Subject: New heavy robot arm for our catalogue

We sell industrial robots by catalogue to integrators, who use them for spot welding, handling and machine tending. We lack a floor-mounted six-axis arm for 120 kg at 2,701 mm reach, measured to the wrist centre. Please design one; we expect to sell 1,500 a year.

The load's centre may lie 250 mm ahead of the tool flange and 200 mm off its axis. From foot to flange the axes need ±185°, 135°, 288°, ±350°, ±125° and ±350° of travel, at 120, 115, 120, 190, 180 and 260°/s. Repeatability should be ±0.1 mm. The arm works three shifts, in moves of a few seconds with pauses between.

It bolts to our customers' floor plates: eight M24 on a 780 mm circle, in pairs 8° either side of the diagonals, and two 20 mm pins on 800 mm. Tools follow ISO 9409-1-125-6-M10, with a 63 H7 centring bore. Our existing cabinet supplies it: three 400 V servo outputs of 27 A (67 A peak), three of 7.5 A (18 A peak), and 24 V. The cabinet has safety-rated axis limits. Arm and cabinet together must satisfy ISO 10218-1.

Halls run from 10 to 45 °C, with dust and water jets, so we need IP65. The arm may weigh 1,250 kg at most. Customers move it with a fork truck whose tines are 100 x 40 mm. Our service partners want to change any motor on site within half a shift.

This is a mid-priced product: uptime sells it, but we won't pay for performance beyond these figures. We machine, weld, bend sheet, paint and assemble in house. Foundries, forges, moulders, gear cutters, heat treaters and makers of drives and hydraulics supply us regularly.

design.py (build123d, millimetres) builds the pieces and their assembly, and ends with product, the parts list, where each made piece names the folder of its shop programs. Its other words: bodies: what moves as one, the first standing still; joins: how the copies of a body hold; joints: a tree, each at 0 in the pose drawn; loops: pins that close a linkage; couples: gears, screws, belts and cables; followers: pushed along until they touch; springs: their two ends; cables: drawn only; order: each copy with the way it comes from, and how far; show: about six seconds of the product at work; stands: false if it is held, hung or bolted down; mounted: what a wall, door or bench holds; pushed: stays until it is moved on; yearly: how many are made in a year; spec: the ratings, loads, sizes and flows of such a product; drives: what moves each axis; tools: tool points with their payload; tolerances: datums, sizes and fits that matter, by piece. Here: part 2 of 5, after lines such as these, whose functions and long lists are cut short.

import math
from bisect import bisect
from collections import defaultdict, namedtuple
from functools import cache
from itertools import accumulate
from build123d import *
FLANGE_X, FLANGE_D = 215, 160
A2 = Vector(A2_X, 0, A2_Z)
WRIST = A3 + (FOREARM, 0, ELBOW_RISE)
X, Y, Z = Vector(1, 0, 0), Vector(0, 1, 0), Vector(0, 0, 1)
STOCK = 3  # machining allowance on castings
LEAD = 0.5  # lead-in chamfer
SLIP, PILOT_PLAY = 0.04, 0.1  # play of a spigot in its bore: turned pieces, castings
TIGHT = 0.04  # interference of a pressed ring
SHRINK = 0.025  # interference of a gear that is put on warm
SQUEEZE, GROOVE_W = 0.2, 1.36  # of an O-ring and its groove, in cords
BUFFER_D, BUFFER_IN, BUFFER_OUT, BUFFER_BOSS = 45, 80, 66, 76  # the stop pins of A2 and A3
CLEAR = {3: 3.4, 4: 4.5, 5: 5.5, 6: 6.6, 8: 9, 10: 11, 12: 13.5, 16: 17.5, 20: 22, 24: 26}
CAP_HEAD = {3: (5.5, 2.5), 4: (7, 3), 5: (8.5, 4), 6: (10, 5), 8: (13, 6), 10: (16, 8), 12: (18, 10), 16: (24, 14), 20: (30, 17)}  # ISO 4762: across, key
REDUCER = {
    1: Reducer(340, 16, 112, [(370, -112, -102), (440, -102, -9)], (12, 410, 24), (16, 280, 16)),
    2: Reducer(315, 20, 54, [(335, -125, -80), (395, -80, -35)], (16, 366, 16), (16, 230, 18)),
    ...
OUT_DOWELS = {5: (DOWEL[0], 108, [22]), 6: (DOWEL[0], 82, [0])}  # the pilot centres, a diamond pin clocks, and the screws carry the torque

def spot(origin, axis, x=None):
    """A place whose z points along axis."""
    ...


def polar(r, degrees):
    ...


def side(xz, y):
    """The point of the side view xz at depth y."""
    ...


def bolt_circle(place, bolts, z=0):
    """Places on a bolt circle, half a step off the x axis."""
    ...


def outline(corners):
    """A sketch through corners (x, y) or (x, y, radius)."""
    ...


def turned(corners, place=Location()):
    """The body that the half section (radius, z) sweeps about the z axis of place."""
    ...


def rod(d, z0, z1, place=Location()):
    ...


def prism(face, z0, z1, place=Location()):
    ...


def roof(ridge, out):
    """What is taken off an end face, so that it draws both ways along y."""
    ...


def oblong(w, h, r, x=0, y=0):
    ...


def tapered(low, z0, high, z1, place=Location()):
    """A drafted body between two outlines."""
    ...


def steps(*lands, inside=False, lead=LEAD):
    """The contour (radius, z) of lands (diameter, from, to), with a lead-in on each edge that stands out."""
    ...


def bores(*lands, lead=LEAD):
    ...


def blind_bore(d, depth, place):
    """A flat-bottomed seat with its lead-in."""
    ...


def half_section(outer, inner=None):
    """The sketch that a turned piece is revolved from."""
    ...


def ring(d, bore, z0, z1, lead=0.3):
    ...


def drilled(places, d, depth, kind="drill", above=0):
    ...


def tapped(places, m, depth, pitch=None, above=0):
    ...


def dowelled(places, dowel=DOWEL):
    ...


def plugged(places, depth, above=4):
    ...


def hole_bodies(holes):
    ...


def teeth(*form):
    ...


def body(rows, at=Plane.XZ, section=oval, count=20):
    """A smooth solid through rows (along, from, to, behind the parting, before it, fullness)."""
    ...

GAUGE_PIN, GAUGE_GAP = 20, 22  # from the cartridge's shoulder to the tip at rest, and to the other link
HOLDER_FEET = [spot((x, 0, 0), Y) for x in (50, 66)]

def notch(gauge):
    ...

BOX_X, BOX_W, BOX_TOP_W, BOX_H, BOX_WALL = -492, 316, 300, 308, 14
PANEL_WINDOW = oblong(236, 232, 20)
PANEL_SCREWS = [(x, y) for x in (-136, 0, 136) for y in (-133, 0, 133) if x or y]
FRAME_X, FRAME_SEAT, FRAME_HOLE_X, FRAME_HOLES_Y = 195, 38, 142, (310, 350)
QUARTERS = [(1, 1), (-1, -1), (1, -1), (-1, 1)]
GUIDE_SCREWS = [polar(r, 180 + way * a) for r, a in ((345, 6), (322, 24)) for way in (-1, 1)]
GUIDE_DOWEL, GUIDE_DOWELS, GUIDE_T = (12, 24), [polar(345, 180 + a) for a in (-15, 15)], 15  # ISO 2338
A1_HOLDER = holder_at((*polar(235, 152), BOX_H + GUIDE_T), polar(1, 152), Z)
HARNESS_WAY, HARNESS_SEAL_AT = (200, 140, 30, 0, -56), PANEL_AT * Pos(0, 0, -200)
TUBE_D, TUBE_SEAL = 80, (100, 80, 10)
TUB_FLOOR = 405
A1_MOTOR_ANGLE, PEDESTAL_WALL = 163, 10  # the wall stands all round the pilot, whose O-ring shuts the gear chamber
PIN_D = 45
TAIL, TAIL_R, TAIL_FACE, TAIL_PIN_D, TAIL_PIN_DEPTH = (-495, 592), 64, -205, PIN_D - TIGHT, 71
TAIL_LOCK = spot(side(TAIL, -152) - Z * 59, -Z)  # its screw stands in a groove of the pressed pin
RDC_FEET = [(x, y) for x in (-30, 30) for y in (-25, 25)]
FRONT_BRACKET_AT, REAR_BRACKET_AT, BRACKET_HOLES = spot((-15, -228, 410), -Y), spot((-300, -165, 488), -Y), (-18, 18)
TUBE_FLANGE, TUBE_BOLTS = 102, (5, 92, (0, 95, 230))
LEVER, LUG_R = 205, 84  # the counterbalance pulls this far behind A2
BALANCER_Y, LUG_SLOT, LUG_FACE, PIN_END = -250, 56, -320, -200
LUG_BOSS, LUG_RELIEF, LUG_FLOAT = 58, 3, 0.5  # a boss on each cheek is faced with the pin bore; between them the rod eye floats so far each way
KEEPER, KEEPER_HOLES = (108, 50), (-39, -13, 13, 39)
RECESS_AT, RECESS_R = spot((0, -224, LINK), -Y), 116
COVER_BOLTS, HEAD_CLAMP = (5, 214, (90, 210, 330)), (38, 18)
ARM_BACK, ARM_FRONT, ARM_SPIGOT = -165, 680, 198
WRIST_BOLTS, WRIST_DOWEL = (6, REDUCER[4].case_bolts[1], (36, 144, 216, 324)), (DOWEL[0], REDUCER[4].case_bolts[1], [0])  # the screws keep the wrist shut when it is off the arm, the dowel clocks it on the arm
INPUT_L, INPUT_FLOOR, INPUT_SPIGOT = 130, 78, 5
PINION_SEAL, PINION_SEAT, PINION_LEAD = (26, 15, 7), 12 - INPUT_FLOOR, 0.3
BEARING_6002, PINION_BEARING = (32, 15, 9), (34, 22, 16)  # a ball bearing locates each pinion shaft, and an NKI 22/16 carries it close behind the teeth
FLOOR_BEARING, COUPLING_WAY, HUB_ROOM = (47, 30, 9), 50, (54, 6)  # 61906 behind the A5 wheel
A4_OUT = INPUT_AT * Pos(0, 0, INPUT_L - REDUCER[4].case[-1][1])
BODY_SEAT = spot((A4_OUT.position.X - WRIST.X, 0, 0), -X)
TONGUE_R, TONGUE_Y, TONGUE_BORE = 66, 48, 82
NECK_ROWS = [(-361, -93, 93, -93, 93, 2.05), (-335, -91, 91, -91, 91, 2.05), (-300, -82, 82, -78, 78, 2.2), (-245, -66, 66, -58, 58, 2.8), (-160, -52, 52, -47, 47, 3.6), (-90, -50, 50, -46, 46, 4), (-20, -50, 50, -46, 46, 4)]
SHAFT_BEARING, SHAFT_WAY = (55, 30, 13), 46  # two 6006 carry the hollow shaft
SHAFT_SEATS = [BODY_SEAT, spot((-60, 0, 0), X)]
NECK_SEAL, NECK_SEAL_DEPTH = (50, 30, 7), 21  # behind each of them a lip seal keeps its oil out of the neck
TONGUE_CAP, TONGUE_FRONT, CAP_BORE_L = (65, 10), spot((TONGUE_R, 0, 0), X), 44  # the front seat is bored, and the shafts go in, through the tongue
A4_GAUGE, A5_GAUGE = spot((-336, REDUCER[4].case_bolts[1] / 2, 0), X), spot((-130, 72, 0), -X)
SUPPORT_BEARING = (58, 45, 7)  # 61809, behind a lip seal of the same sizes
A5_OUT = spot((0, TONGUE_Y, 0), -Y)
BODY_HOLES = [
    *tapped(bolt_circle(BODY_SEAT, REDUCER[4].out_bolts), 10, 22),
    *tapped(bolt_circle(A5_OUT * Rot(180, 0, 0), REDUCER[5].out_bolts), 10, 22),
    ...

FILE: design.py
@cache
def body_blank():
    with BuildPart() as blank:
        add(body(NECK_ROWS))
        add(roof((NECK_ROWS[0][0] + 0.5, 0, 0), -X), mode=Mode.SUBTRACT)
        face = TONGUE_Y + STOCK
        add(turned([(0, -face), (TONGUE_R - 1.5, -face, 3), (TONGUE_R, 0), (TONGUE_R - 1.5, face, 3), (0, face)], spot((0, 0, 0), Y)))
        for gauge in (A4_GAUGE, A5_GAUGE):
            add(tapered(oblong(13.5, 18, 3), -32, oblong(11.5, 16, 3), 11, spot((gauge * Pos(0, 0, -6.2)).position, Y)))
    return blank.part


@cache
def body_core():
    """The way of the shafts and the room of the bevel gears."""
    with BuildPart() as core:
        r, front = SHAFT_WAY / 2, BODY_SEAT.position.X - SHAFT_SEATS[1].position.X
        add(turned([(0, 60), (r, 60), (r, -NECK_SEAL_DEPTH - 4), (35, -44, 10), (35, front + 36, 6), (r, front + NECK_SEAL_DEPTH + 4), (r, front), (33.5, front, 2), (32.5, front - 41), (0, front - 41)], BODY_SEAT))
        add(turned([(0, -85), (24, -85), (25, -31.5), (39.5, -31), (39.5, 25), (37, 85), (0, 85)], spot((0, 0, 0), Y)))
    return core.part


def make_wrist_body():
    with BuildPart() as wrist:
        add(body_blank())
        add(body_core(), mode=Mode.SUBTRACT)
        add(turned([(0, 0), *bores((REDUCER[4].d, -LEAD, 5))[1:], (110, 5), (110, 20), (0, 20)], BODY_SEAT), mode=Mode.SUBTRACT)
        add([blind_bore(SHAFT_BEARING[0] - TIGHT / 2, SHAFT_BEARING[2], at) for at in SHAFT_SEATS], mode=Mode.SUBTRACT)
        add([blind_bore(NECK_SEAL[0], NECK_SEAL_DEPTH - SHAFT_BEARING[2], at * Pos(0, 0, -SHAFT_BEARING[2])) for at in SHAFT_SEATS], mode=Mode.SUBTRACT)
        add(rod(TONGUE_CAP[0], -CAP_BORE_L, 1, TONGUE_FRONT), mode=Mode.SUBTRACT)
        for way, d, depth in ((Y, TONGUE_BORE, 8), (-Y, SUPPORT_BEARING[0] - TIGHT / 2, 2 * SUPPORT_BEARING[2])):
            add(turned([(0, -depth), *bores((d, -depth - LEAD, 0))[1:], (70, 0), (70, 8), (0, 8)], spot(way * TONGUE_Y, way)), mode=Mode.SUBTRACT)
        add(hole_bodies(BODY_HOLES), mode=Mode.SUBTRACT)
    return wrist.part


# ---------------------------------------------------------------- swing housing (origin at the wrist centre)
SIDE_MODULE, SIDE_TEETH = 1.5, 34  # two gears and an idler, at 11 m/s when A6 runs at full speed
CROSS_X = 2 * SIDE_MODULE * SIDE_TEETH  # from A5 to the second cross shaft
CASE_R, CASE_FACE, CASE_FLOOR, CASE_ROOM_R = 68, -111, -75, 55
DRUM_R, DRUM_FACE, BARREL_R, BARREL_FACE, BARREL_BORE = 108, 99, 89, 195, 160
FORK_GAP, NECK_ROOM, A5_RANGE = 51, 54, 125
CARTRIDGE_D, CARTRIDGE_BOLTS, BEVEL_ROOM = 52, (5, 66, 4), 48
CARTRIDGES = [spot((x, CASE_FLOOR, 0), -Y) for x in (0, CROSS_X)]
IDLER_AT, IDLER_SEAT = spot((CROSS_X / 2, CASE_FLOOR, 0), -Y), (16, 18)
SIDE_COVER_AT = spot((CROSS_X / 2, CASE_FACE, 0), -Y)
SIDE_SCREWS = [(i * (CROSS_X / 2 + polar(61, a)[0]), polar(61, a)[1]) for i in (-1, 1) for a in (-90, -30, 30, 90)]
A6_OUT = spot((FLANGE_X - 23, 0, 0), X)
SWING_PLUGS = [spot((CROSS_X / 2, -92, z * (CASE_R - 1)), Z * z) for z in (-1, 1)]  # oil
BARREL_PLUGS = [spot((122, *polar(BARREL_R - 1, a)), (0, *polar(1, a))) for a in (-22, 22)]  # oil of A6 and its bevels
A6_GAUGE = spot((FLANGE_X - 12, FLANGE_D / 2, 0), polar(1, 140), Z) * Pos(0, 0, GAUGE_GAP)
DRUM_SCREWS = bolt_circle(A5_OUT * Rot(180, 0, 0), REDUCER[5].case_bolts, 27)
SWING_HOLES = [
    *tapped(DRUM_SCREWS[3:9], 8, 27),
    *tapped(DRUM_SCREWS[:3] + DRUM_SCREWS[9:], 8, 17),
    *tapped(bolt_circle(A6_OUT, REDUCER[6].case_bolts, -32), 6, 14),
    *tapped([p for at in CARTRIDGES for p in bolt_circle(at, CARTRIDGE_BOLTS)], 5, 12),
    *tapped([SIDE_COVER_AT * Pos(x, y) for x, y in SIDE_SCREWS], 5, 12),
    *drilled(BARREL_PLUGS, 12, BARREL_R - BEVEL_ROOM / 2 + 3, above=2),
    *plugged(SWING_PLUGS + BARREL_PLUGS, 18, 2),
    *tapped([A6_GAUGE], 8, 18, above=1),
    *notch(A5_GAUGE),
]


@cache
def swing_blank():
    with BuildPart() as blank:
        add(turned([(0, 45), (DRUM_R - 6, 45), (DRUM_R, 62, 20), (DRUM_R, DRUM_FACE + STOCK), (0, DRUM_FACE + STOCK + 15)], spot((0, 0, 0), Y)))
        add(turned([(0, 40), (BARREL_R - 14, 40), (BARREL_R, 110, 120), (BARREL_R, BARREL_FACE + STOCK, 6), (0, BARREL_FACE + STOCK + 12)], spot((0, 0, 0), X)))
        add(turned([(0, 0.1), (9, -0.1), (10, -17, 3), (0, -21)], A6_GAUGE))
        with BuildPart() as case:
            with BuildSketch(Plane(SIDE_COVER_AT).offset(STOCK + 2)):
                SlotCenterToCenter(CROSS_X, 2 * CASE_R)
            extrude(amount=-72)
            face = CASE_FACE - STOCK
            extrude(Plane.YZ * outline([(face - 2, 0), (face + 0.4, 80), (0, 80), (0, -80), (face + 0.4, -80)]), amount=250, both=True, mode=Mode.INTERSECT)
        with BuildPart(mode=Mode.SUBTRACT):  # the fork, which clears the neck to both ends of A5's range
            slope = math.radians(180 - A5_RANGE)
            back = lambda z: (NECK_ROOM + abs(z) * math.cos(slope)) / math.sin(slope)
            with BuildSketch(Plane.XZ):
                add(outline([(-150, -130), (back(130), -130), (back(0), 0), (back(130), 130), (-150, 130)]))
                Circle(TONGUE_R + 2.5)
            extrude(amount=70, both=True)
            extrude(Plane.YZ * outline([(y * (FORK_GAP + 3.5 * abs(z)), z * 130) for y, z in ((1, -1), (1, 0), (1, 1), (-1, 1), (-1, 0), (-1, -1))]), amount=250, both=True, mode=Mode.INTERSECT)
    return blank.part


def swing_cores():
    return [turned([(0, 40), (60, 40), (60, 50), (78, 50), (78, 78), (96, 78), (96, 140), (0, 144)], spot((0, 0, 0), Y)),
            turned([(0, 141), (60, 141), (60, 163), (77, 163), (77, 240), (0, 243)], spot((0, 0, 0), X))]


DRUM_BORES = [(REDUCER[5].case[0][0], TONGUE_Y - 2, TONGUE_Y + 27), (REDUCER[5].case[1][0] + 2, TONGUE_Y + 27, DRUM_FACE)]
BARREL_BORES = [(BEVEL_ROOM, CROSS_X + 4, 138), (REDUCER[6].case[0][0], 138, 160), (BARREL_BORE, 160, BARREL_FACE)]


def make_swing_housing():
    with BuildPart() as swing:
        add(swing_blank())
        for lands, way, r in ((DRUM_BORES, Y, DRUM_R + 4), (BARREL_BORES, X, BARREL_R + 16)):
            (d, floor, _), top = lands[0], lands[-1][2]
            add(turned([(0, floor), (d / 2, floor), *bores(*lands)[2:], (r, top), (r, top + 25), (0, top + 25)], spot((0, 0, 0), way)), mode=Mode.SUBTRACT)
        split(bisect_by=Plane(SIDE_COVER_AT), keep=Keep.BOTTOM)
        split(bisect_by=Plane.XZ.offset(-DRUM_FACE), keep=Keep.TOP)
        with BuildSketch(Plane(SIDE_COVER_AT)):
            SlotCenterToCenter(CROSS_X, 2 * CASE_ROOM_R)
        extrude(amount=CASE_FACE - CASE_FLOOR, mode=Mode.SUBTRACT)
        add([turned([(0, -28), *bores((CARTRIDGE_D, -28.5, 0))[1:], (0, 0)], at) for at in CARTRIDGES], mode=Mode.SUBTRACT)
        add([rod(BEVEL_ROOM - 1, CASE_FLOOR - 8, 0, CARTRIDGES[1]), blind_bore(*IDLER_SEAT, IDLER_AT)], mode=Mode.SUBTRACT)
        add(hole_bodies(SWING_HOLES), mode=Mode.SUBTRACT)
    return swing.part


# ---------------------------------------------------------------- turned pieces: (outer contour, inner contour)
def make_turned(contours, holes=(), cuts=()):
    """A piece off the lathe, with the holes and milled cuts that follow."""
    with BuildPart() as piece:
        revolve(half_section(*contours))
        if holes or cuts:
            add([*cuts, *hole_bodies(holes)], mode=Mode.SUBTRACT)
    return piece.part


KEYS = {12: (4, 4, 18, 2.5), 14: (5, 5, 16, 3), 15: (5, 5, 16, 3), 30: (8, 7, 20, 4)}  # DIN 6885 A by shaft: width, height, length, depth in the shaft


def key_at(shaft, z):
    return spot((shaft / 2 - KEYS[shaft][3], 0, z), X, Z)


def make_key(shaft, length=None):
    width, height, usual, _ = KEYS[shaft]
    with BuildPart() as key:
        with BuildSketch():
            SlotOverall(length or usual, width)
        extrude(amount=height)
    return key.part


def keyway_top(shaft):
    return shaft / 2 + KEYS[shaft][1] - KEYS[shaft][3] + 0.3


def keyway(shaft, start=-600):
    return prism(outline([c[:2] for c in oblong(keyway_top(shaft), KEYS[shaft][0], 0, keyway_top(shaft) / 2)]), start, 600)


def flat(at, turn=0):
    """What a flat at that distance from the axis takes off."""
    return Rot(0, 0, turn) * Pos(at, -100, -600) * Solid.make_box(60, 200, 1200)


FACE_CORD = 2
FACE_GROOVE = (1 - SQUEEZE) * FACE_CORD  # depth, for an O-ring between two faces


def ring_groove(d, z, cord=2.5):
    """The groove (root diameter, from, to) of an O-ring that seals in a bore of diameter d."""
    return round(d - 2 * (1 - SQUEEZE) * cord, 1), z - GROOVE_W * cord / 2, z + GROOVE_W * cord / 2


# The tube that leads the harness through A1
CABLE_TUBE_AT = Pos(0, 0, TUB_FLOOR - 2)
TUBE_L, TUBE_PLAY, TUBE_NOSE, TUBE_FLAT = 183, 0.14, (75, 7), 44  # the 20 degree nose opens the lip of the seal, to ISO 6194; the flat passes the pedestal of the A1 motor
CABLE_TUBE = [(TUBE_NOSE[0] / 2, -TUBE_L), *steps((TUBE_D - TUBE_PLAY, TUBE_NOSE[1] - TUBE_L - LEAD, 0), (TUBE_FLANGE, 0, 6), (78, 6, 14))[1:]], bores((70, -TUBE_L, 14), lead=1.5)
CABLE_TUBE_GROOVE, CABLE_TUBE_HOLES = ring_groove(TUBE_D, -18), drilled(bolt_circle(Pos(0, 0, 6), TUBE_BOLTS), CLEAR[5], 7)


def make_cable_tube():
    return make_turned(CABLE_TUBE, CABLE_TUBE_HOLES, [groove(*CABLE_TUBE_GROOVE), flat(TUBE_FLAT, A1_MOTOR_ANGLE)])


# ---------------------------------------------------------------- stops
# At full speed the controller's safety-rated soft limits (ISO 10218-1, 5.12.3) halt each axis before its stop.
STOP_R, STOP_SWING, STOP_POSE, STOP_NECK, STOP_HEAD = 272, 20.5, 168.5, 28, 44
STOP_PLAY = 1  # of head and cap on the guide, which is painted plate as rolled
STOP_GAP = GUIDE_T + STOP_PLAY
STOP_TOP, STOP_COLLAR = STOP_GAP + 4, STOP_GAP + 12
STOP_AT = Pos(*polar(STOP_R, STOP_POSE), BOX_H - STOP_PLAY / 2)
STOP_PIN = steps((STOP_HEAD, -38, 0), (STOP_NECK, 0, STOP_TOP)), None
STOP_PIN_HOLES, STOP_SCREW = tapped([Pos(0, 0, STOP_TOP)], 12, 27), 37
STOP_CAP = (steps((STOP_HEAD, STOP_GAP, STOP_COLLAR), (30, STOP_COLLAR, 50), lead=1),
            bores((STOP_NECK + SLIP, STOP_GAP, STOP_TOP), (CLEAR[12], STOP_TOP, STOP_SCREW), (19, STOP_SCREW, 50)))
GUIDE_HOLES = [*drilled([Pos(x, y, GUIDE_T) for x, y in GUIDE_DOWELS], GUIDE_DOWEL[0], GUIDE_T + 1, "ream"), *tapped([Pos(0, 0, -BOX_H) * A1_HOLDER * p for p in HOLDER_FEET], 6, GUIDE_T + 2),
               *drilled([Pos(x, y, GUIDE_T) for x, y in GUIDE_SCREWS], CLEAR[10], GUIDE_T + 1)]
DOG_AT = spot((218, 0, -47), X, Z)  # on the A1 reducer
DOG, DOG_HOLES, DOG_TENON, DOG_SINK = (48, 60, 72), (-12, 12), (20, 5), 19  # the tenon stands in a slot of the reducer's case
DOG_BUFFER, DOG_BUFFERS = (36, 14), [spot((-6, way * DOG[1] / 2, STOP_R - DOG_AT.position.X), Y * way) for way in (-1, 1)]
DOG_DRILLINGS = [*drilled([Pos(x, 0, DOG[2]) for x in DOG_HOLES], CLEAR[12], DOG[2] + DOG_TENON[1] + 1), *drilled([Pos(x, 0, DOG[2]) for x in DOG_HOLES], 19, DOG_SINK, "flat"), *tapped(DOG_BUFFERS, 8, 12)]
BUFFER_FIT = BUFFER_D + 0.06  # ground, pressed into a bored H7 seat
BUFFER_PIN = steps((BUFFER_FIT, -BUFFER_IN, BUFFER_OUT), lead=1), None


def make_buffer_pin():
    return make_turned(BUFFER_PIN)


def make_stop_pin():
    return make_turned(STOP_PIN, STOP_PIN_HOLES)


def make_stop_cap():
    return make_turned(STOP_CAP)


def make_stop_dog():
    with BuildPart() as dog:
        with BuildSketch():
            RectangleRounded(*DOG[:2], 4)
        extrude(amount=DOG[2])
        with BuildSketch():
            Rectangle(DOG[0], DOG_TENON[0] - SLIP)
        extrude(amount=-DOG_TENON[1])
        add(hole_bodies(DOG_DRILLINGS), mode=Mode.SUBTRACT)
    return dog.part


def make_stop_guide():
    with BuildPart() as guide:
        with BuildSketch() as plan:
            Circle(366)
            Circle(238, mode=Mode.SUBTRACT)
            Rectangle(400, BOX_TOP_W, align=(Align.MAX, Align.CENTER), mode=Mode.INTERSECT)
            fillet(plan.vertices(), 10)
            SlotArc(Edge.make_circle(STOP_R, start_angle=180 - STOP_SWING, end_angle=180 + STOP_SWING), STOP_NECK + 0.6, mode=Mode.SUBTRACT)
        extrude(amount=GUIDE_T)
        add(hole_bodies(GUIDE_HOLES), mode=Mode.SUBTRACT)
    return guide.part


# ---------------------------------------------------------------- sheet metal
FRAME_T, FRAME_BEND, FRAME_TOE, FRAME_LEG = 10, 20, 126, (290, 372)
FRAME_KNEE = FRAME_SEAT + FRAME_T + FRAME_BEND
FRAME_FACE = [(FRAME_LEG[1], 192, 8), (166, 192, 8), (166, 108, 8), (200, 80, 20), (240, 73, 20), (FRAME_LEG[0], 73, 4)]
FRAME_WINDOW = oblong(162, 66, 6, 269, 139)


def make_fork_frame():
    with BuildPart() as frame:
        with BuildSketch(Plane.YZ.offset(FRAME_X)):
            add(outline([(FRAME_LEG[1], FRAME_KNEE), *FRAME_FACE, (FRAME_LEG[0], FRAME_KNEE)]))
            add(outline(FRAME_WINDOW), mode=Mode.SUBTRACT)
        extrude(amount=FRAME_T)
        with BuildSketch(Plane.XZ.offset(-FRAME_LEG[1])):
            with Locations((FRAME_X - FRAME_BEND, FRAME_KNEE)):
                Circle(FRAME_BEND + FRAME_T)
                Circle(FRAME_BEND, mode=Mode.SUBTRACT)
                Rectangle(30, 30, align=(Align.MIN, Align.MAX), mode=Mode.INTERSECT)
            with Locations((FRAME_TOE, FRAME_SEAT)):
                Rectangle(FRAME_X - FRAME_BEND - FRAME_TOE, FRAME_T, align=(Align.MIN, Align.MIN))
        extrude(amount=FRAME_LEG[1] - FRAME_LEG[0])
        with Locations([(FRAME_HOLE_X, y, FRAME_SEAT + FRAME_T) for y in FRAME_HOLES_Y]):
            Hole(CLEAR[12] / 2, FRAME_T)
    return frame.part


def make_fork_frame_mirrored():
    with BuildPart() as frame:
        add(make_fork_frame())
        mirror(about=Plane.XZ, mode=Mode.REPLACE)
    return frame.part


SHEET_T = 3
PANEL = (296, 292)
POWER_SOCKET, POWER_WINDOW, POWER_SCREWS = (-55, -20), (35, 82), [(x, y) for x in (-16, 16) for y in (-51.5, 51.5)]  # cut-out of a Han 16B bulkhead housing
DATA_SOCKET, SERVICE_SOCKETS, EARTH_STUDS = (-48, 72), [(-88, 104), (-48, 104)], [(-104, -100), (-72, -100)]  # earth from the cabinet, and from the plant


def make_connector_panel():
    with BuildPart() as panel:
        with BuildSketch():
            RectangleRounded(*PANEL, 6)
            with Locations(POWER_SOCKET):
                RectangleRounded(*POWER_WINDOW, 3, mode=Mode.SUBTRACT)
                with Locations(POWER_SCREWS):
                    Circle(CLEAR[4] / 2, mode=Mode.SUBTRACT)
            for points, d in ((PANEL_SCREWS, CLEAR[6]), ([DATA_SOCKET], 20.4), (SERVICE_SOCKETS, 12.4), (EARTH_STUDS, CLEAR[8])):
                with Locations(points):
                    Circle(d / 2, mode=Mode.SUBTRACT)
        extrude(amount=SHEET_T)
    return panel.part


PANEL_FOAM, PANEL_FOAM_SET = 3, 2  # free and squeezed
SEAL_T, SEAL_GRIP = 20, 9  # the foam wall between the connector box and the open foot of the base
SEAL_OUTLINE = oblong(HARNESS_WAY[0] + 2 * SEAL_GRIP, HARNESS_WAY[1] + 2 * SEAL_GRIP, HARNESS_WAY[2] + SEAL_GRIP, *HARNESS_WAY[3:])
LEAD_D = {1: 12, 2: 12, 3: 12, 4: 9, 5: 9, 6: 9, "earth": 5, "data": 8}  # what passes through A1: the power lead of each axis, and two more
RESOLVER_LEAD_D = 6
SEAL_WAYS = {name: (18 * k - 72, -50) for k, name in enumerate(LEAD_D)}
SEAL_HOLES = [hole for name, at in SEAL_WAYS.items() for hole in drilled([Pos(*at, SEAL_T)], LEAD_D[name] - 1, SEAL_T + 1)]


def make_panel_gasket():
    with BuildPart() as gasket:
        with BuildSketch():
            RectangleRounded(*PANEL, 6)
            add(outline(PANEL_WINDOW), mode=Mode.SUBTRACT)
            with Locations(PANEL_SCREWS):
                Circle(CLEAR[6] / 2, mode=Mode.SUBTRACT)
        extrude(amount=PANEL_FOAM)
    return gasket.part


def make_harness_seal():
    with BuildPart() as seal:
        with BuildSketch():
            add(outline(SEAL_OUTLINE))
        extrude(amount=SEAL_T)
        add(hole_bodies(SEAL_HOLES), mode=Mode.SUBTRACT)
    return seal.part


COVER_T, GASKET_T, GASKET_SET = 5, 1, 0.85  # the gasket free and squeezed
SINK = 2.24  # head of an ISO 10642 screw, in diameters


def make_head_cover():
    with BuildPart() as cover:
        with BuildSketch():
            Circle(RECESS_R - 0.5)
            with Locations(HEAD_CLAMP):
                Circle(CLEAR[8] / 2, mode=Mode.SUBTRACT)
        extrude(amount=COVER_T)
        with Locations(bolt_circle(Pos(0, 0, COVER_T), COVER_BOLTS)):
            CounterSinkHole(CLEAR[5] / 2, 5 * SINK / 2, counter_sink_angle=90)
    return cover.part


def make_side_cover():
    with BuildPart() as cover:
        with BuildSketch():
            SlotCenterToCenter(CROSS_X, 2 * CASE_R)
        extrude(amount=COVER_T)
        with Locations([(x, y, COVER_T) for x, y in SIDE_SCREWS]):
            CounterSinkHole(CLEAR[5] / 2, 5 * SINK / 2, counter_sink_angle=90)
    return cover.part


def make_side_gasket():
    with BuildPart() as gasket:
        with BuildSketch():
            SlotCenterToCenter(CROSS_X, 2 * CASE_R)
            SlotCenterToCenter(CROSS_X, 2 * CASE_ROOM_R, mode=Mode.SUBTRACT)
            with Locations(SIDE_SCREWS):
                Circle(CLEAR[5] / 2, mode=Mode.SUBTRACT)
        extrude(amount=GASKET_T)
    return gasket.part


BRACKET_T, HOSE_D = 8, 36  # the hose's bore is 31, and its nine leads fill 58 % of it
FRONT_CLAMP = (128, -22)
REAR_CLAMP = (80, -100)  # it holds the hose inboard of the lower accumulator, which sinks past it as the link arm leans back
CLAMP_SEATS = [FRONT_BRACKET_AT * Pos(*FRONT_CLAMP), REAR_BRACKET_AT * Pos(*REAR_CLAMP)]


def make_front_bracket():
    with BuildPart() as bracket:
        with BuildSketch():
            add(outline([(-32, -14, 8), (50, -14, 20), (100, -36, 20), (146, -36, 8), (146, -8, 8), (112, -8, 20), (62, 14, 20), (-32, 14, 8)]))
            with Locations([(x, 0) for x in BRACKET_HOLES]):
                Circle(CLEAR[8] / 2, mode=Mode.SUBTRACT)
            with Locations(FRONT_CLAMP):
                Circle(4, mode=Mode.SUBTRACT)
        extrude(amount=BRACKET_T)
    return bracket.part


def make_rear_bracket():
    with BuildPart() as bracket:
        with BuildSketch():
            add(outline([(32, 14, 8), (-34, 14, 24), (-68, -36, 40), (-68, -76, 20), (22, -76, 20), (66, -114, 12), (94, -114, 12), (94, -86, 12),
                         (30, -58, 40), (-42, -58, 8), (-22, -14, 8), (32, -14, 8)]))
            with Locations([(x, 0) for x in BRACKET_HOLES]):
                Circle(CLEAR[8] / 2, mode=Mode.SUBTRACT)
            with Locations(REAR_CLAMP):
                Circle(4, mode=Mode.SUBTRACT)
        extrude(amount=BRACKET_T)
    return bracket.part


# ---------------------------------------------------------------- resolver box
RDC, RDC_WALL, RDC_FLOOR, RDC_SPOT = (158, 138, 82), 5, 10, 1.5
FOAM_T, FOAM_SET = 3, 2.1  # the lid's gasket, free and squeezed
RDC_LID_SCREWS = [(i * 70, j * 60) for i, j in QUARTERS]
BOARD, BOARD_HOLES, SPACER_H = (112, 96, 1.6), [(i * 50, j * 42) for i, j in QUARTERS], 12
BOARD_SOCKETS = [(-42, 30), (42, 30), (14, 30), (-14, 30), (-14, 20), (10, 20), (34, 20)]  # the cabinet, then A1 to A6
RDC_GLANDS = [spot((x, RDC[1] / 2 - 2 * (RDC[2] - z - 8) / (RDC[2] + 2 * STOCK), z), Y) for x, z in ((-45, 62), (45, 62), (15, 62), (-15, 62), (-30, 40), (0, 40), (30, 40))]  # one for each socket
RDC_HOLES = [
    *tapped([Pos(x, y, RDC[2]) for x, y in RDC_LID_SCREWS], 4, 11),
    *tapped([Pos(x, y, RDC_FLOOR) for x, y in BOARD_HOLES], 3, 6.8),
    *drilled([Pos(x, y, RDC_FLOOR) for x, y in RDC_FEET], 12, RDC_SPOT, "flat"),
    *drilled([spot((x, y, 0), -Z) for x, y in RDC_FEET], CLEAR[5], RDC_FLOOR + 1),
    *tapped(RDC_GLANDS[:1], 16, 10, 1.5, 1),
    *tapped(RDC_GLANDS[1:], 12, 10, 1.5, 1),
]


def rdc_blank():
    w, h, high = RDC
    return tapered(oblong(w - 4, h - 4, 8), -STOCK, oblong(w, h, 10), high + STOCK)


def rdc_mouth():
    w, h = RDC[0] / 2 - RDC_WALL - 1, RDC[1] / 2 - RDC_WALL - 1
    quarter = [(w, h - 11, 3), (w - 11, h - 11, 7), (w - 11, h, 3)]
    return [(i * x, j * y, r) for i, j in ((1, 1), (-1, 1), (-1, -1), (1, -1)) for x, y, r in quarter[::i * j]]


def rdc_core():
    return tapered([(x * 0.98, y * 0.975, r) for x, y, r in rdc_mouth()], RDC_FLOOR, rdc_mouth(), RDC[2] + STOCK)


def make_resolver_box():
    with BuildPart() as box:
        add(rdc_blank())
        add(rdc_core(), mode=Mode.SUBTRACT)
        split(bisect_by=Plane.XY, keep=Keep.TOP)
        split(bisect_by=Plane.XY.offset(RDC[2]), keep=Keep.BOTTOM)
        add(hole_bodies(RDC_HOLES), mode=Mode.SUBTRACT)
    return box.part


def make_lid_gasket():
    with BuildPart() as gasket:
        with BuildSketch():
            RectangleRounded(*RDC[:2], 10)
            add(outline(rdc_mouth()), mode=Mode.SUBTRACT)
            with Locations(RDC_LID_SCREWS):
                Circle(CLEAR[4] / 2, mode=Mode.SUBTRACT)
        extrude(amount=FOAM_T)
    return gasket.part


def make_resolver_lid():
    with BuildPart() as lid:
        with BuildSketch():
            RectangleRounded(*RDC[:2], 10)
            with Locations(RDC_LID_SCREWS):
                Circle(CLEAR[4] / 2, mode=Mode.SUBTRACT)
        extrude(amount=SHEET_T)
    return lid.part


def make_resolver_board():
    with BuildPart() as board:
        with BuildSketch():
            Rectangle(*BOARD[:2])
            with Locations(BOARD_HOLES):
                Circle(1.6, mode=Mode.SUBTRACT)
        extrude(amount=BOARD[2])
    return board.part


# ---------------------------------------------------------------- counterbalance (z along the rod, from the rear pivot)
REAR_PIVOT, FRONT_PIVOT = side(TAIL, BALANCER_Y), A2 + (-LEVER, BALANCER_Y, 0)
BALANCER, BALANCER_L = spot(REAR_PIVOT, FRONT_PIVOT - REAR_PIVOT, Y.cross(FRONT_PIVOT - REAR_PIVOT)), (FRONT_PIVOT - REAR_PIVOT).length
CYLINDER_D, BORE_D, ROD_D = 70, 55, 32  # upright, 150 bar on the ring side pull 24 kN; at the end of the 225 mm stroke, up to 226 bar pull 36 kN
PIVOT_BEARING = (75, PIN_D, 40)  # SL04 5009
CYLINDER_EYE, EYE_FLAT = (steps((120, -38, 38), lead=2), bores((68, -38, -20), (PIVOT_BEARING[0] - TIGHT, -20, 38))), 46
ROD_EYE_D, ROD_EYE_W, ROD_EYE_FLAT, ROD_EYE_NECK = 106, 48, 54, 38
FORGE_DRAFT, FORGE_STOCK = 6, 1.5
ROD_EYE_BORE = [(68, -ROD_EYE_W / 2, -PIVOT_BEARING[2] / 2), (PIVOT_BEARING[0] - TIGHT, -PIVOT_BEARING[2] / 2, ROD_EYE_W / 2)]
# The eye's stud is drawn into the rod with 80 kN and locked, so that the joint never opens: a full reach swings its root by 10 MPa each way, of the 45 that it bears for good.
EYE_STUD, EYE_RELIEF = (20, 1.5, 32), (17.7, 4)  # thread, pitch, length; undercut to DIN 76
RAW_BORE, HONED_FROM, TUBE_MOUTH, HEAD_BORE = 54, 100, (58.5, 3), 60  # the piston seal passes the ports untouched, and enters the tube over a 30 degree lead-in
EYE_NIPPLE = spot((*polar(60, 60), 0), (*polar(1, 60), 0), Z)
EYE_HOLES = [*drilled([EYE_NIPPLE], 4, 25, above=1), *tapped([EYE_NIPPLE], 8, 8, 1, 1)]
CYLINDER_BASE = steps((CYLINDER_D - 10, EYE_FLAT, 58), (RAW_BORE - 0.1, 58, 70)), None
TUBE_ENDS = (58, 405)
CYLINDER_BORE = [(RAW_BORE / 2, TUBE_ENDS[0]), (RAW_BORE / 2, HONED_FROM), (BORE_D / 2, HONED_FROM), (BORE_D / 2, TUBE_ENDS[1] - TUBE_MOUTH[1]), (TUBE_MOUTH[0] / 2, TUBE_ENDS[1])]
BREATHER_AT = spot((CYLINDER_D / 2, 0, 82), X)  # underneath; it vents the room behind the piston
BREATHER_HOLES = tapped([BREATHER_AT], 8, 13, 1)
HEAD_END, HEAD_FLAT, PORT_Z = 470, 48, 446
CYLINDER_HEAD = steps((104, 395, HEAD_END), lead=1.5), bores((CYLINDER_D + 0.2, 395, TUBE_ENDS[1]), (HEAD_BORE, TUBE_ENDS[1], HEAD_END), lead=1)
GLAND_BOLTS = (10, 83, 6)
BURST_BAR = 315  # over the 253 bar of a full stroke at 55 C, and under the accumulators' 330
BURST_AT = spot((0, -50, PORT_Z - 16), -Y)  # the bursting disc blows toward the column
HEAD_HOLES = [*tapped(bolt_circle(Pos(0, 0, HEAD_END), GLAND_BOLTS), 10, 22), *drilled([spot((i * HEAD_FLAT, 0, PORT_Z), X * i) for i in (-1, 1)], 8, HEAD_FLAT - HEAD_BORE / 2 + 2),
              *drilled([BURST_AT * Pos(0, 0, 2)], 22, 2, "flat"), *drilled([BURST_AT], 8, 23), *tapped([BURST_AT], 12, 13, 1.5)]

GLAND = steps((HEAD_BORE - SLIP, 452, HEAD_END), (104, HEAD_END, 486), (56, 486, 508)), bores((ROD_D + 0.08, 452, 508))
ROD_SEAL, ROD_SEAL_GROOVE = (42, ROD_D, 8), (42, 456, 465)  # the seal is folded into a closed groove
GLAND_GROOVE, GLAND_HOLES = ring_groove(HEAD_BORE, 464, 3), drilled(bolt_circle(Pos(0, 0, 486), GLAND_BOLTS), CLEAR[10], 17)
ROD_ENDS, ROD_TIP = (148, round(BALANCER_L - ROD_EYE_FLAT, 2)), (28.5, 3)  # the tip leads the seals on
PISTON = steps((BORE_D - 0.1, 120, 165), lead=1), bores((21, 120, ROD_ENDS[0]), (ROD_D + SLIP, ROD_ENDS[0], 165), lead=0.3)
ROD_RING = (ROD_D, *ring_groove(ROD_D, 158, 3)[1:])  # seals the piston on the rod, from a closed groove in the piston's bore
ROD_RING_GROOVE = (ROD_D + 2 * (1 - SQUEEZE) * 3, *ROD_RING[1:])
PISTON_GROOVE = (BORE_D - 10, 138, 146)
ROD_HOLES = [*tapped([spot((0, 0, ROD_ENDS[0]), -Z)], 20, 38), *tapped([Pos(0, 0, ROD_ENDS[1])], EYE_STUD[0], EYE_STUD[2] + 3, EYE_STUD[1])]
PIN_L = PIN_END - LUG_FACE
PIVOT_PIN_D = PIN_D - 0.02  # g6: it slides by hand through the cheeks and the bearing, and its keeper holds it
PIVOT_PIN, PIN_HOLES = (steps((PIVOT_PIN_D, -PIN_L, 0), lead=1), None), tapped([Pos(x, 0) for x in KEEPER_HOLES[1:3]], 8, 18)
TAIL_PIN_TOP = BALANCER_Y - PIVOT_BEARING[2] / 2
TAIL_PIN = steps((PIN_D, TAIL_PIN_TOP - TAIL_FACE - TAIL_PIN_DEPTH + 1, 0), lead=1), None
TAIL_GROOVE = (PIN_D - 6, *(TAIL_PIN_TOP - TAIL_LOCK.position.Y + way * 5.2 for way in (-1, 1)))
EYE_CAP = steps((54, 0, 19), (114, 19, 25), lead=1), None
EYE_CAP_HOLES = [h for x in KEEPER_HOLES[1:3] for h in (*drilled([Pos(x, 0, 25)], CLEAR[8], 26), *drilled([Pos(x, 0, 25)], 14, 9, "flat"))]
TAIL_SPACER, LUG_SPACER = ring(54, PIN_D + 0.2, 0, TAIL_FACE - BALANCER_Y - 20), ring(54, PIN_D + 0.2, 0, (LUG_SLOT - PIVOT_BEARING[2]) / 2 - LUG_FLOAT)
KEEPER_T = 6
BOTTLE_LEAN, BOTTLE_ROLL, PORT_T = 27, 160, 40
PORT_TOP = 104
BONDED_T = 1.5  # a bonded seal lies under each fitting
PORT_OUTLINE = [(HEAD_FLAT, 408), (55, 408, 4), (PORT_TOP, 408 + (PORT_TOP - 55) * math.tan(math.radians(BOTTLE_LEAN)), 4), (PORT_TOP, 462, 4), (HEAD_FLAT, 462)]
BOTTLE_AT = spot(Vector(55, 408) + Vector(polar(28, BOTTLE_LEAN)), Vector(polar(1, BOTTLE_LEAN - 90)), Z)
GAUGE_AT = spot((PORT_TOP, PORT_Z, 0), X)
PORT_HOLES = [*drilled([GAUGE_AT], 8, PORT_TOP - HEAD_FLAT + 1), *drilled([BOTTLE_AT], 8, 28), *tapped([GAUGE_AT], 12, 13, 1.5), *tapped([BOTTLE_AT], 18, 15, 1.5)]


def make_cylinder_eye():
    return make_turned(CYLINDER_EYE, EYE_HOLES, [flat(EYE_FLAT)])


def rod_eye_blank():
    """The rod eye as it leaves the forging dies, trimmed and pierced."""
    half, stud, end = ROD_EYE_W / 2 + FORGE_STOCK, EYE_STUD[0] / 2 + FORGE_STOCK, ROD_EYE_FLAT + EYE_STUD[2] + FORGE_STOCK
    mouth = ROD_EYE_BORE[0][0] / 2 - FORGE_STOCK
    with BuildPart() as blank:
        with BuildSketch() as plan:
            Circle(ROD_EYE_D / 2)
            Rectangle(ROD_EYE_FLAT + 8, ROD_EYE_NECK, align=(Align.MIN, Align.CENTER))
            fillet(plan.vertices().filter_by_position(Axis.X, 1, end), 7)
        extrude(amount=half, both=True, taper=FORGE_DRAFT)
        add(turned([(0, -half), (mouth, -half), (mouth - 4, 0), (mouth, half), (0, half)]), mode=Mode.SUBTRACT)
        fillet([edge for k in (0, -1) for edge in blank.edges().group_by(Axis.Z)[k]], 3)
        add(turned([(0, ROD_EYE_FLAT), (stud + 5, ROD_EYE_FLAT), (stud + 5, ROD_EYE_FLAT + 4), (stud, ROD_EYE_FLAT + 10, 6), (stud, end, 2), (0, end + 2)], spot((0, 0, 0), X)))
    return blank.part


def make_rod_eye():
    (m, pitch, length), (root, relief) = EYE_STUD, EYE_RELIEF
    with BuildPart() as eye:
        add(rod_eye_blank())
        Box(2 * ROD_EYE_FLAT, 2 * ROD_EYE_D, ROD_EYE_W, mode=Mode.INTERSECT)
        revolve(half_section(bores(*ROD_EYE_BORE)), mode=Mode.SUBTRACT)
        add(turned([(0, 0), (root / 2, 0), (root / 2, relief), (m / 2, relief), (m / 2, length - pitch), (m / 2 - pitch, length), (0, length)], spot((ROD_EYE_FLAT, 0, 0), X)))
    return eye.part


def make_cylinder_base():
    return make_turned(CYLINDER_BASE)


def make_cylinder_tube():
    return make_turned(([(CYLINDER_D / 2, z) for z in TUBE_ENDS], CYLINDER_BORE), BREATHER_HOLES)


def make_tube(d, bore, z0, z1, holes=(), cuts=()):
    """A plain tube, or a bar."""
    return make_turned(([(d / 2, z0), (d / 2, z1)], [(bore / 2, z0), (bore / 2, z1)]), holes, cuts)


def groove(d, z0, z1):
    return make_tube(d + 20, d, z0, z1)


def make_cylinder_head():
    return make_turned(CYLINDER_HEAD, HEAD_HOLES, [flat(HEAD_FLAT, turn) for turn in (0, 180)])


def make_gland():
    return make_turned(GLAND, GLAND_HOLES, [groove(*GLAND_GROOVE), rod(*ROD_SEAL_GROOVE)])


def make_piston():
    return make_turned(PISTON, cuts=[groove(*PISTON_GROOVE), rod(*ROD_RING_GROOVE)])


def make_piston_rod():
    return make_turned(([(ROD_TIP[0] / 2, ROD_ENDS[0]), (ROD_D / 2, ROD_ENDS[0] + ROD_TIP[1]), (ROD_D / 2, ROD_ENDS[1])], None), ROD_HOLES)


def make_pivot_pin():
    return make_turned(PIVOT_PIN, PIN_HOLES)


def make_tail_pin():
    return make_turned(TAIL_PIN, PIN_HOLES, [groove(*TAIL_GROOVE)])


def make_eye_cap():
    return make_turned(EYE_CAP, EYE_CAP_HOLES)


def make_tail_spacer():
    return make_turned(TAIL_SPACER)


def make_lug_spacer():
    return make_turned(LUG_SPACER)


def make_pin_keeper():
    with BuildPart() as keeper:
        with BuildSketch():
            SlotOverall(*KEEPER)
            with Locations([(x, 0) for x in KEEPER_HOLES]):
                Circle(CLEAR[8] / 2, mode=Mode.SUBTRACT)
        extrude(amount=KEEPER_T)
    return keeper.part


def make_port_block():
    with BuildPart() as block:
        extrude(outline(PORT_OUTLINE), amount=PORT_T / 2, both=True)
        add(hole_bodies(PORT_HOLES), mode=Mode.SUBTRACT)
    return block.part


# ---------------------------------------------------------------- wrist drive train
SPLINE, MAIN_SPLINE = (1, 13), (2, 14)  # module and teeth of the motors' shaft ends: DIN 5480 W15 and W32
SPLINE_FLANK, SPLINE_PLAY = (30, 0.45), 0.03  # angle and shift; the splines are packed with MoS2 paste, and their play is 0.2 arcmin of A4 or A5
SHAFT_TEETH, HUB_GAPS = (-0.1, 0.9), (-0.1, 1.1)  # from the pitch circle, in modules; a hub is bored to its pitch circle
HOBBED_FLANK, HOBBED_TEETH = (25, 0), (-1.25, 1)  # the pinion shafts' splines, and their own sockets, take the form of a gear hob
# The shop has no gear grinder: the spur pairs of A4 and A5 are finish-hobbed in tempered steel and sent out for plasma nitriding, which needs no quench
# At the motor's peak the A4 pinion tilts 0.6 mrad, and its flanks see 1,070 MPa (690 at rated torque).
INPUT_MODULE, BACKLASH = 1.25, 0.05
PINION_TEETH, WHEEL_TEETH = 25, 103  # when the housing goes on, the A4 pinion is turned until it slides through the teeth of the A5 wheel into its own
IDLER_BEARING, NEEDLES, THRUST_BEARING = (32, 15, 13), (16, 12, 10), (26, 12, 4)
JOURNAL, PINION_JOURNALS = 15.006, (15.011, 22.012)  # k5 where a screw clamps the inner ring, m5 where a clip holds it; the 6002 have C3 clearance
CIRCLIPS = {15: (19, 14.3, 1, 1.3), 22: (24.7, 21.2, 1.2, 1.3), 30: (35.5, 28.6, 1.5, 1.6)}  # by shaft: outside, groove, thickness, width of the groove
PINION_FACES = {4: (20, 36), 5: (3, 19)}  # from the input housing's floor
PINION_SPLINE, PINION_SHOULDER = (PINION_SEAT - 66, PINION_SEAT - 34), PINION_SEAT - 22
PINION_CLIPS = {"Circlip": (15, PINION_SEAT), "Snap ring": (22, -PINION_BEARING[2])}
SPLINE_RELIEF = (10.4, PINION_SPLINE[1], PINION_SHOULDER)
SOCKET_L, SOCKET_HEAD = 45, 25
LINE_SHAFT_D, LINE_SHAFT_BORE = 28, 24
SOCKET_SEAT, SOCKET_BORE = 24.5, SPLINE[0] * SPLINE[1]
SPLINE_SOCKET = steps((LINE_SHAFT_D, 0, SOCKET_HEAD), (SOCKET_SEAT + TIGHT, SOCKET_HEAD, SOCKET_L)), bores((SOCKET_BORE, 0, SOCKET_L))
SPRING = (20, 1.6, 15)  # outside, wire, fitted length
MOTOR_COLLAR = 6
LINE_SHAFT_L = ARM_FRONT - ARM_BACK + INPUT_FLOOR + PINION_SHOULDER - MOTOR_COLLAR - SPRING[2] - 2 * SOCKET_HEAD
LINE_SHAFT_HOLES = drilled([Rot(180, 0, 0), Pos(0, 0, LINE_SHAFT_L)], SOCKET_SEAT, SOCKET_L - SOCKET_HEAD + 1, "ream")


def tip_d(module, count):
    return module * (count + 2)


def spline_form(module, count, depths, flank=SPLINE_FLANK, play=SPLINE_PLAY):
    angle, shift = flank
    return module, count, -2 * shift * module * math.tan(math.radians(angle)) - play * (depths == HUB_GAPS), angle, depths


def gaps(form, z0, z1):
    return rod(tip_d(*form[:2]) + 2, z0, z1) - prism(teeth(*form), z0 - 1, z1 + 1)


def tooth_gaps(module, count, z0, z1):
    return gaps((module, count, BACKLASH), z0, z1)


def clip_groove(shaft, z):
    """The groove of a circlip that bears on what stands at z."""
    _, root, _, width = CIRCLIPS[shaft]
    return root, z - width, z


def pinion_shaft(axis):
    (z0, z1), shoulder = PINION_FACES[axis], PINION_SEAT + BEARING_6002[2]
    return steps((PINION_JOURNALS[0], PINION_SPLINE[0], shoulder), (19, shoulder, shoulder + 2), (PINION_JOURNALS[1], shoulder + 2, 0), (26, 0, z0), (tip_d(INPUT_MODULE, PINION_TEETH), z0, z1)), None


PINION_GROOVES = [SPLINE_RELIEF, *(clip_groove(*clip) for clip in PINION_CLIPS.values())]


def make_pinion_shaft(axis):
    cuts = [tooth_gaps(INPUT_MODULE, PINION_TEETH, *PINION_FACES[axis]), gaps(spline_form(*SPLINE, HOBBED_TEETH, HOBBED_FLANK), *PINION_SPLINE), *(groove(*g) for g in PINION_GROOVES)]
    return make_turned(pinion_shaft(axis), cuts=cuts)


def make_a4_pinion_shaft():
    return make_pinion_shaft(4)


def make_a5_pinion_shaft():
    return make_pinion_shaft(5)


def make_spline_socket(flank=SPLINE_FLANK):
    return make_turned(SPLINE_SOCKET, cuts=[prism(teeth(*spline_form(*SPLINE, HUB_GAPS, flank)), -1, SOCKET_L + 1)])


def make_pinion_socket():
    return make_spline_socket(HOBBED_FLANK)


def make_shaft_spring():
    outside, wire, length = SPRING
    return make_tube(outside, outside - 2 * wire, 0, length)


def make_connecting_tube():
    return make_tube(LINE_SHAFT_D, LINE_SHAFT_BORE, 0, LINE_SHAFT_L, LINE_SHAFT_HOLES)


# On the forearm's axis, z from the wrist centre.
WHEEL_D = tip_d(INPUT_MODULE, WHEEL_TEETH)
A4_SLEEVE, A4_WHEEL_BOLTS = (60, 40, -80), (5, 50, 6)  # the A4 reducer's hollow input: outside, bore, rear end
A4_WHEEL_FACE, A5_WHEEL_FACE, A4_WEB = (-441, -427), (-458, -444), (-437, -430)
A4_WHEEL = steps((WHEEL_D, *A4_WHEEL_FACE)), bores((62, A4_WHEEL_FACE[0], A4_WEB[0]), (A4_SLEEVE[1], *A4_WEB), (A4_SLEEVE[0], A4_WEB[1], A4_WHEEL_FACE[1]))
A4_WHEEL_SCREWS = bolt_circle(spot((0, 0, A4_WEB[0]), -Z), A4_WHEEL_BOLTS)
LIGHTENING = (20, 92, 8)
A4_WHEEL_HOLES = [*drilled(A4_WHEEL_SCREWS, CLEAR[5], 8), *drilled(bolt_circle(spot((0, 0, A4_WHEEL_FACE[0]), -Z), LIGHTENING), LIGHTENING[0], 15)]
A5_HUB_END = A5_WHEEL_FACE[1] - 24  # its nose is the shoulder of the 61906
A5_WHEEL = steps((35, A5_HUB_END, A5_HUB_END + 2), (48, A5_HUB_END + 2, A5_WHEEL_FACE[0]), (WHEEL_D, *A5_WHEEL_FACE)), bores((30 - SHRINK, A5_HUB_END, A5_WHEEL_FACE[1]))
A5_WHEEL_HOLES = drilled(bolt_circle(Pos(0, 0, A5_WHEEL_FACE[1]), LIGHTENING), LIGHTENING[0], 15)
# The bevel pinion's pull goes through the hollow shaft to its circlip, and on by the 61906, the A5 wheel, a picked shim and the spacer tube to the rear 6006.
HOLLOW_ENDS, HOLLOW_KEYS, HOLLOW_BORE = (-484, -36), (-456, -48), 14  # at peak torque it gives 0.05 at the bevel pinion and 0.01 at the wheel
HOLLOW_CLIP = (30, A5_HUB_END - FLOOR_BEARING[2])
BORE_SEAL = (16, 12, 3)  # one behind each needle bearing, so that no oil passes between the input housing and the tongue
HOLLOW_HOLES = drilled([spot((0, 0, z), Z * way) for z, way in zip(HOLLOW_ENDS, (-1, 1))], NEEDLES[0], NEEDLES[2] + BORE_SEAL[2] + 1, "ream")
DOG_POINT, PINION_DOGS = (4, 3), [spot((*polar(15, a), -53), polar(1, a), Z) for a in (120, 240)]  # two ISO 4028 screws of the bevel pinion stand in holes of the shaft
DOG_SEATS = drilled(PINION_DOGS, DOG_POINT[0], DOG_POINT[1] + 0.5)
HOLLOW_NOSE, CENTRE_NOSE = (1.5, 2.6), (0.5, 1.4)  # lead-ins for the seals: a side, long. A fitting sleeve covers the hollow shaft's groove and keyway.
COUPLING_D, COUPLING_L, HUB_L, SPIDER_L, JAW_R = 40, 50, 17, 12, 11  # jaw coupling, size 19, with short clamping hubs
CENTRE_D, CENTRE_ENDS, CENTRE_KEY = NEEDLES[1], (HOLLOW_ENDS[0] - THRUST_BEARING[2] - HUB_L, -14.3), (-21.5, 12)  # key: middle, length
END_SCREWS = {12: (4, 12, 15, 1.5), 20: (6, 16, 25, 2)}  # by shaft: thread, length, and its washer's diameter and thickness
COUPLING_AT = spot((0, 0, HOLLOW_ENDS[0] - THRUST_BEARING[2]), -Z)
SHIM_T, SHIMS = 0.5, {12: 24, 20: 28, 30: 42}  # DIN 988: outside by bore
SPACER_TUBE = (35, 31, A5_WHEEL_FACE[1] + SHIM_T, BODY_SEAT.position.X)
BEARING_SPACER = ring(BEARING_6002[0] - 0.1, 28, PINION_SEAT + BEARING_6002[2], -PINION_BEARING[2])  # between the outer rings of a pinion shaft's bearings


def end_hole(shaft, place):
    m, length, *_ = END_SCREWS[shaft]
    return tapped([place], m, length)


CENTRE_HOLES = end_hole(CENTRE_D, Pos(0, 0, CENTRE_ENDS[1]))


def nosed(d, ends, nose):
    """The contour of a plain shaft with a lead-in at its rear end."""
    return [(d / 2 - nose[0], ends[0]), (d / 2, ends[0] + nose[1]), (d / 2, ends[1])]


def make_a4_wheel():
    return make_turned(A4_WHEEL, A4_WHEEL_HOLES, [tooth_gaps(INPUT_MODULE, WHEEL_TEETH, *A4_WHEEL_FACE)])


def make_a5_wheel():
    return make_turned(A5_WHEEL, A5_WHEEL_HOLES, [tooth_gaps(INPUT_MODULE, WHEEL_TEETH, *A5_WHEEL_FACE), keyway(30)])


def make_hollow_shaft():
    contours = nosed(30, HOLLOW_ENDS, HOLLOW_NOSE), [(HOLLOW_BORE / 2, z) for z in HOLLOW_ENDS]
    return make_turned(contours, HOLLOW_HOLES + DOG_SEATS, [groove(*clip_groove(*HOLLOW_CLIP)), *(key_at(30, z) * make_key(30) for z in HOLLOW_KEYS)])


def make_centre_shaft():
    z, length = CENTRE_KEY
    return make_turned((nosed(CENTRE_D, CENTRE_ENDS, CENTRE_NOSE), None), CENTRE_HOLES, [key_at(CENTRE_D, z) * make_key(CENTRE_D, length)])


def make_spacer_tube():
    return make_tube(*SPACER_TUBE)


def make_bearing_spacer():
    return make_turned(BEARING_SPACER)


# In the swing housing's side case, z outward from its floor.
CARTRIDGE_NOSE, CARTRIDGE_SEAT, CARTRIDGE_LAND = -41, BEARING_6002[0], (-28, -3)  # the seats are J6: the outer rings go in with a light press, and can still shift
LAND_END = CARTRIDGE_LAND[1] - 0.05  # shorter than the spacer, so that the outer bearing floats
CARTRIDGE = steps((SUPPORT_BEARING[1], CARTRIDGE_NOSE, -25), (CARTRIDGE_D - SLIP, -25, 0), (78, 0, 6)), bores((CARTRIDGE_SEAT, CARTRIDGE_NOSE, CARTRIDGE_LAND[0]), (26, CARTRIDGE_LAND[0], LAND_END), (CARTRIDGE_SEAT, LAND_END, 6))
CARTRIDGE_GROOVE, CARTRIDGE_HOLES = ring_groove(CARTRIDGE_D, -14), drilled(bolt_circle(Pos(0, 0, 6), CARTRIDGE_BOLTS), CLEAR[5], 7)
SIDE_FACE = (13, 26)
CROSS_TIP = -60
CROSS_LANDS = [(12, CROSS_TIP, -40), (19, -40, -37), (JOURNAL, -37, SIDE_FACE[1] - 0.5)]
CROSS_SHAFT, CROSS_KEYS = (steps(*CROSS_LANDS), None), ((12, -50), (15, 15.5))
SIDE_END_HOLES = tapped([Pos(0, 0, SIDE_FACE[1] - 0.5)], 5, 12)
CROSS_SHAFT_HOLES = SIDE_END_HOLES + end_hole(12, spot((0, 0, CROSS_TIP), -Z))
SIDE_GEAR = steps((22, 6, SIDE_FACE[0]), (tip_d(SIDE_MODULE, SIDE_TEETH), *SIDE_FACE), lead=0.3), bores((15, 6, SIDE_FACE[1]), lead=0.3)
CROSS_SPACER = ring(19, 15.1, *CARTRIDGE_LAND)  # between the inner rings, so that the end screw doesn't load the balls
IDLER_PIN = steps((IDLER_SEAT[0] + TIGHT, 1 - IDLER_SEAT[1], 0), (20, 0, SIDE_FACE[0]), (IDLER_BEARING[1], SIDE_FACE[0], SIDE_FACE[1] - 0.5)), None
IDLER_FACE = (SIDE_FACE[0] - 1.5, SIDE_FACE[1])
IDLER_GEAR = steps((tip_d(SIDE_MODULE, SIDE_TEETH), *IDLER_FACE), lead=0.3), bores((28, IDLER_FACE[0], SIDE_FACE[0]), (IDLER_BEARING[0] - TIGHT / 2, *SIDE_FACE), lead=0.3)


def make_cartridge():
    return make_turned(CARTRIDGE, CARTRIDGE_HOLES, [groove(*CARTRIDGE_GROOVE)])


def make_cross_shaft():
    return make_turned(CROSS_SHAFT, CROSS_SHAFT_HOLES, [key_at(d, z) * make_key(d) for d, z in CROSS_KEYS])


def make_side_gear():
    return make_turned(SIDE_GEAR, cuts=[tooth_gaps(SIDE_MODULE, SIDE_TEETH, *SIDE_FACE), keyway(15)])


def make_cross_spacer():
    return make_turned(CROSS_SPACER)


def make_idler_pin():
    return make_turned(IDLER_PIN, SIDE_END_HOLES)


def make_idler_gear():
    return make_turned(IDLER_GEAR, cuts=[tooth_gaps(SIDE_MODULE, SIDE_TEETH, *IDLER_FACE)])


TAIL_BEARING = (24, 15, -83, -78)  # 61802 on the A5 reducer's input shaft
DRUM_COVER_AT = spot((0, TONGUE_Y - REDUCER[5].case[1][1], 0), Y)
DRUM_COVER = [(104, 0), (104.5, 0.5), (104.5, 20), (100, 28), (84, 34)], [*bores((166.8, 0, 4), (REDUCER[5].case[0][0], 4, 26), (TAIL_BEARING[0], 26, 32))[:-1], (0, 31.5), (0, 34)]
DRUM_WASHER, DRUM_SEAT = (15, 8.4, 1.6), 10  # ISO 7092, 300 HV: they keep the heads of the reducer's screws out of the aluminium
DRUM_COVER_HOLES = [*drilled(bolt_circle(Pos(0, 0, 34), REDUCER[5].case_bolts), CLEAR[8], 35), *drilled(bolt_circle(Pos(0, 0, 34), REDUCER[5].case_bolts), DRUM_WASHER[0] + 0.5, 34 - DRUM_SEAT, "flat")]

# Tool flange: rim, pitch circle, threads and dowel size of ISO 9409-1-125-6-M10, with this robot's own centring bore, 63 H7.
FLANGE_H = FLANGE_X - A6_OUT.position.X
TOOL_FLANGE = steps((140, -8, 5), (FLANGE_D, 5, FLANGE_H), lead=1), bores((REDUCER[6].d, -8, 0), (40, 0, FLANGE_H - 8), (63, FLANGE_H - 8, FLANGE_H))
FLANGE_HOLES = [
    *drilled(bolt_circle(Pos(0, 0, FLANGE_H), REDUCER[6].out_bolts), CLEAR[8], FLANGE_H + 1),
    *drilled(bolt_circle(Pos(0, 0, FLANGE_H), REDUCER[6].out_bolts), 14, 9, "flat"),
    *tapped(bolt_circle(Pos(0, 0, FLANGE_H), (10, 125, range(0, 360, 60))), 10, 12),
    *drilled(bolt_circle(Pos(0, 0, FLANGE_H), (10, 125, [90])), 10, 10, "ream"),
    *dowelled([p * Rot(180, 0, 0) for p in bolt_circle(Location(), OUT_DOWELS[6])]),
    *notch(spot((A6_OUT.inverse() * A6_GAUGE * Pos(0, 0, -GAUGE_GAP)).position + X * GAUGE_GAP, X)),
]


def make_drum_cover():
    return make_turned(DRUM_COVER, DRUM_COVER_HOLES)


def make_tool_flange():
    return make_turned(TOOL_FLANGE, FLANGE_HOLES)


# ---------------------------------------------------------------- bought: reducers
CASE_SCREW_SEAT = {1: -62, 3: -48, 4: -19, 6: -19}  # where the heads of the case screws bear
BOLTED_THROUGH = (2, 4, 5)  # these carriers are screwed on from behind
INPUT_COLLAR = (-40, -34)  # locates the input shaft in the carrier
INPUT_GEAR_SCREW = 78
INPUT_ENDS = {5: (20, Pos(0, 0, 26.5)), 6: (12, spot((0, 0, -77.5), -Z))}  # shaft, end face
INPUT_SPLINES = {20: (1, 18), 12: (0.75, 14)}  # DIN 5480 W20 and W12, a light press on the flanks, which see 40 and 25 MPa at peak torque
CASE_GROOVES = {axis: ring_groove(REDUCER[axis].case[0][0], z) for axis, z in ((1, -107), (2, -87), (3, -80), (4, -66), (6, -37))}  # the drum cover holds the ring of A5
FACE_RINGS = {1: 230, 2: 254, 4: 148, 5: 121}  # bore of the O-ring in each output face that oil reaches


def reducer_back(axis):
    return REDUCER[axis].case[0][1]


def carrier_screws(axis, at=Location()):
    bolts = REDUCER[axis].out_bolts
    return bolt_circle(at * Rot(180, 0, 0), bolts, -reducer_back(axis) - bolts[0] - 1)


def case_holes(axis):
    bolts, (_, z0, z1) = REDUCER[axis].case_bolts, REDUCER[axis].case[1]
    if axis == 2:
        return tapped(bolt_circle(spot((0, 0, z0), -Z), bolts), bolts[0], 32)
    holes = drilled(bolt_circle(Pos(0, 0, z1), bolts), CLEAR[bolts[0]], z1 - z0, "flat")
    if axis in CASE_SCREW_SEAT:
        for place in bolt_circle(Pos(0, 0, z1), bolts):
            scalloped = axis == 1 and (place.position - DOG_AT.position).length > DOG[1]
            holes += drilled([place], 34 if scalloped else CAP_HEAD[bolts[0]][0] + 1.5, z1 - CASE_SCREW_SEAT[axis], "flat")
    if axis == 1:
        holes += tapped([DOG_AT * Pos(x, 0, -DOG_TENON[1] - 0.5) for x in DOG_HOLES], 12, 25)
    if axis == 4:
        places = bolt_circle(Pos(0, 0, z1), WRIST_BOLTS)
        holes += [*drilled(places, CLEAR[6], z1 - z0, "flat"), *drilled(places, 11, z1 - CASE_SCREW_SEAT[axis], "flat"),
                  *dowelled(bolt_circle(spot((0, 0, z0), -Z), WRIST_DOWEL)), *notch(A4_OUT.inverse() * Pos(WRIST) * A4_GAUGE)]
    return holes
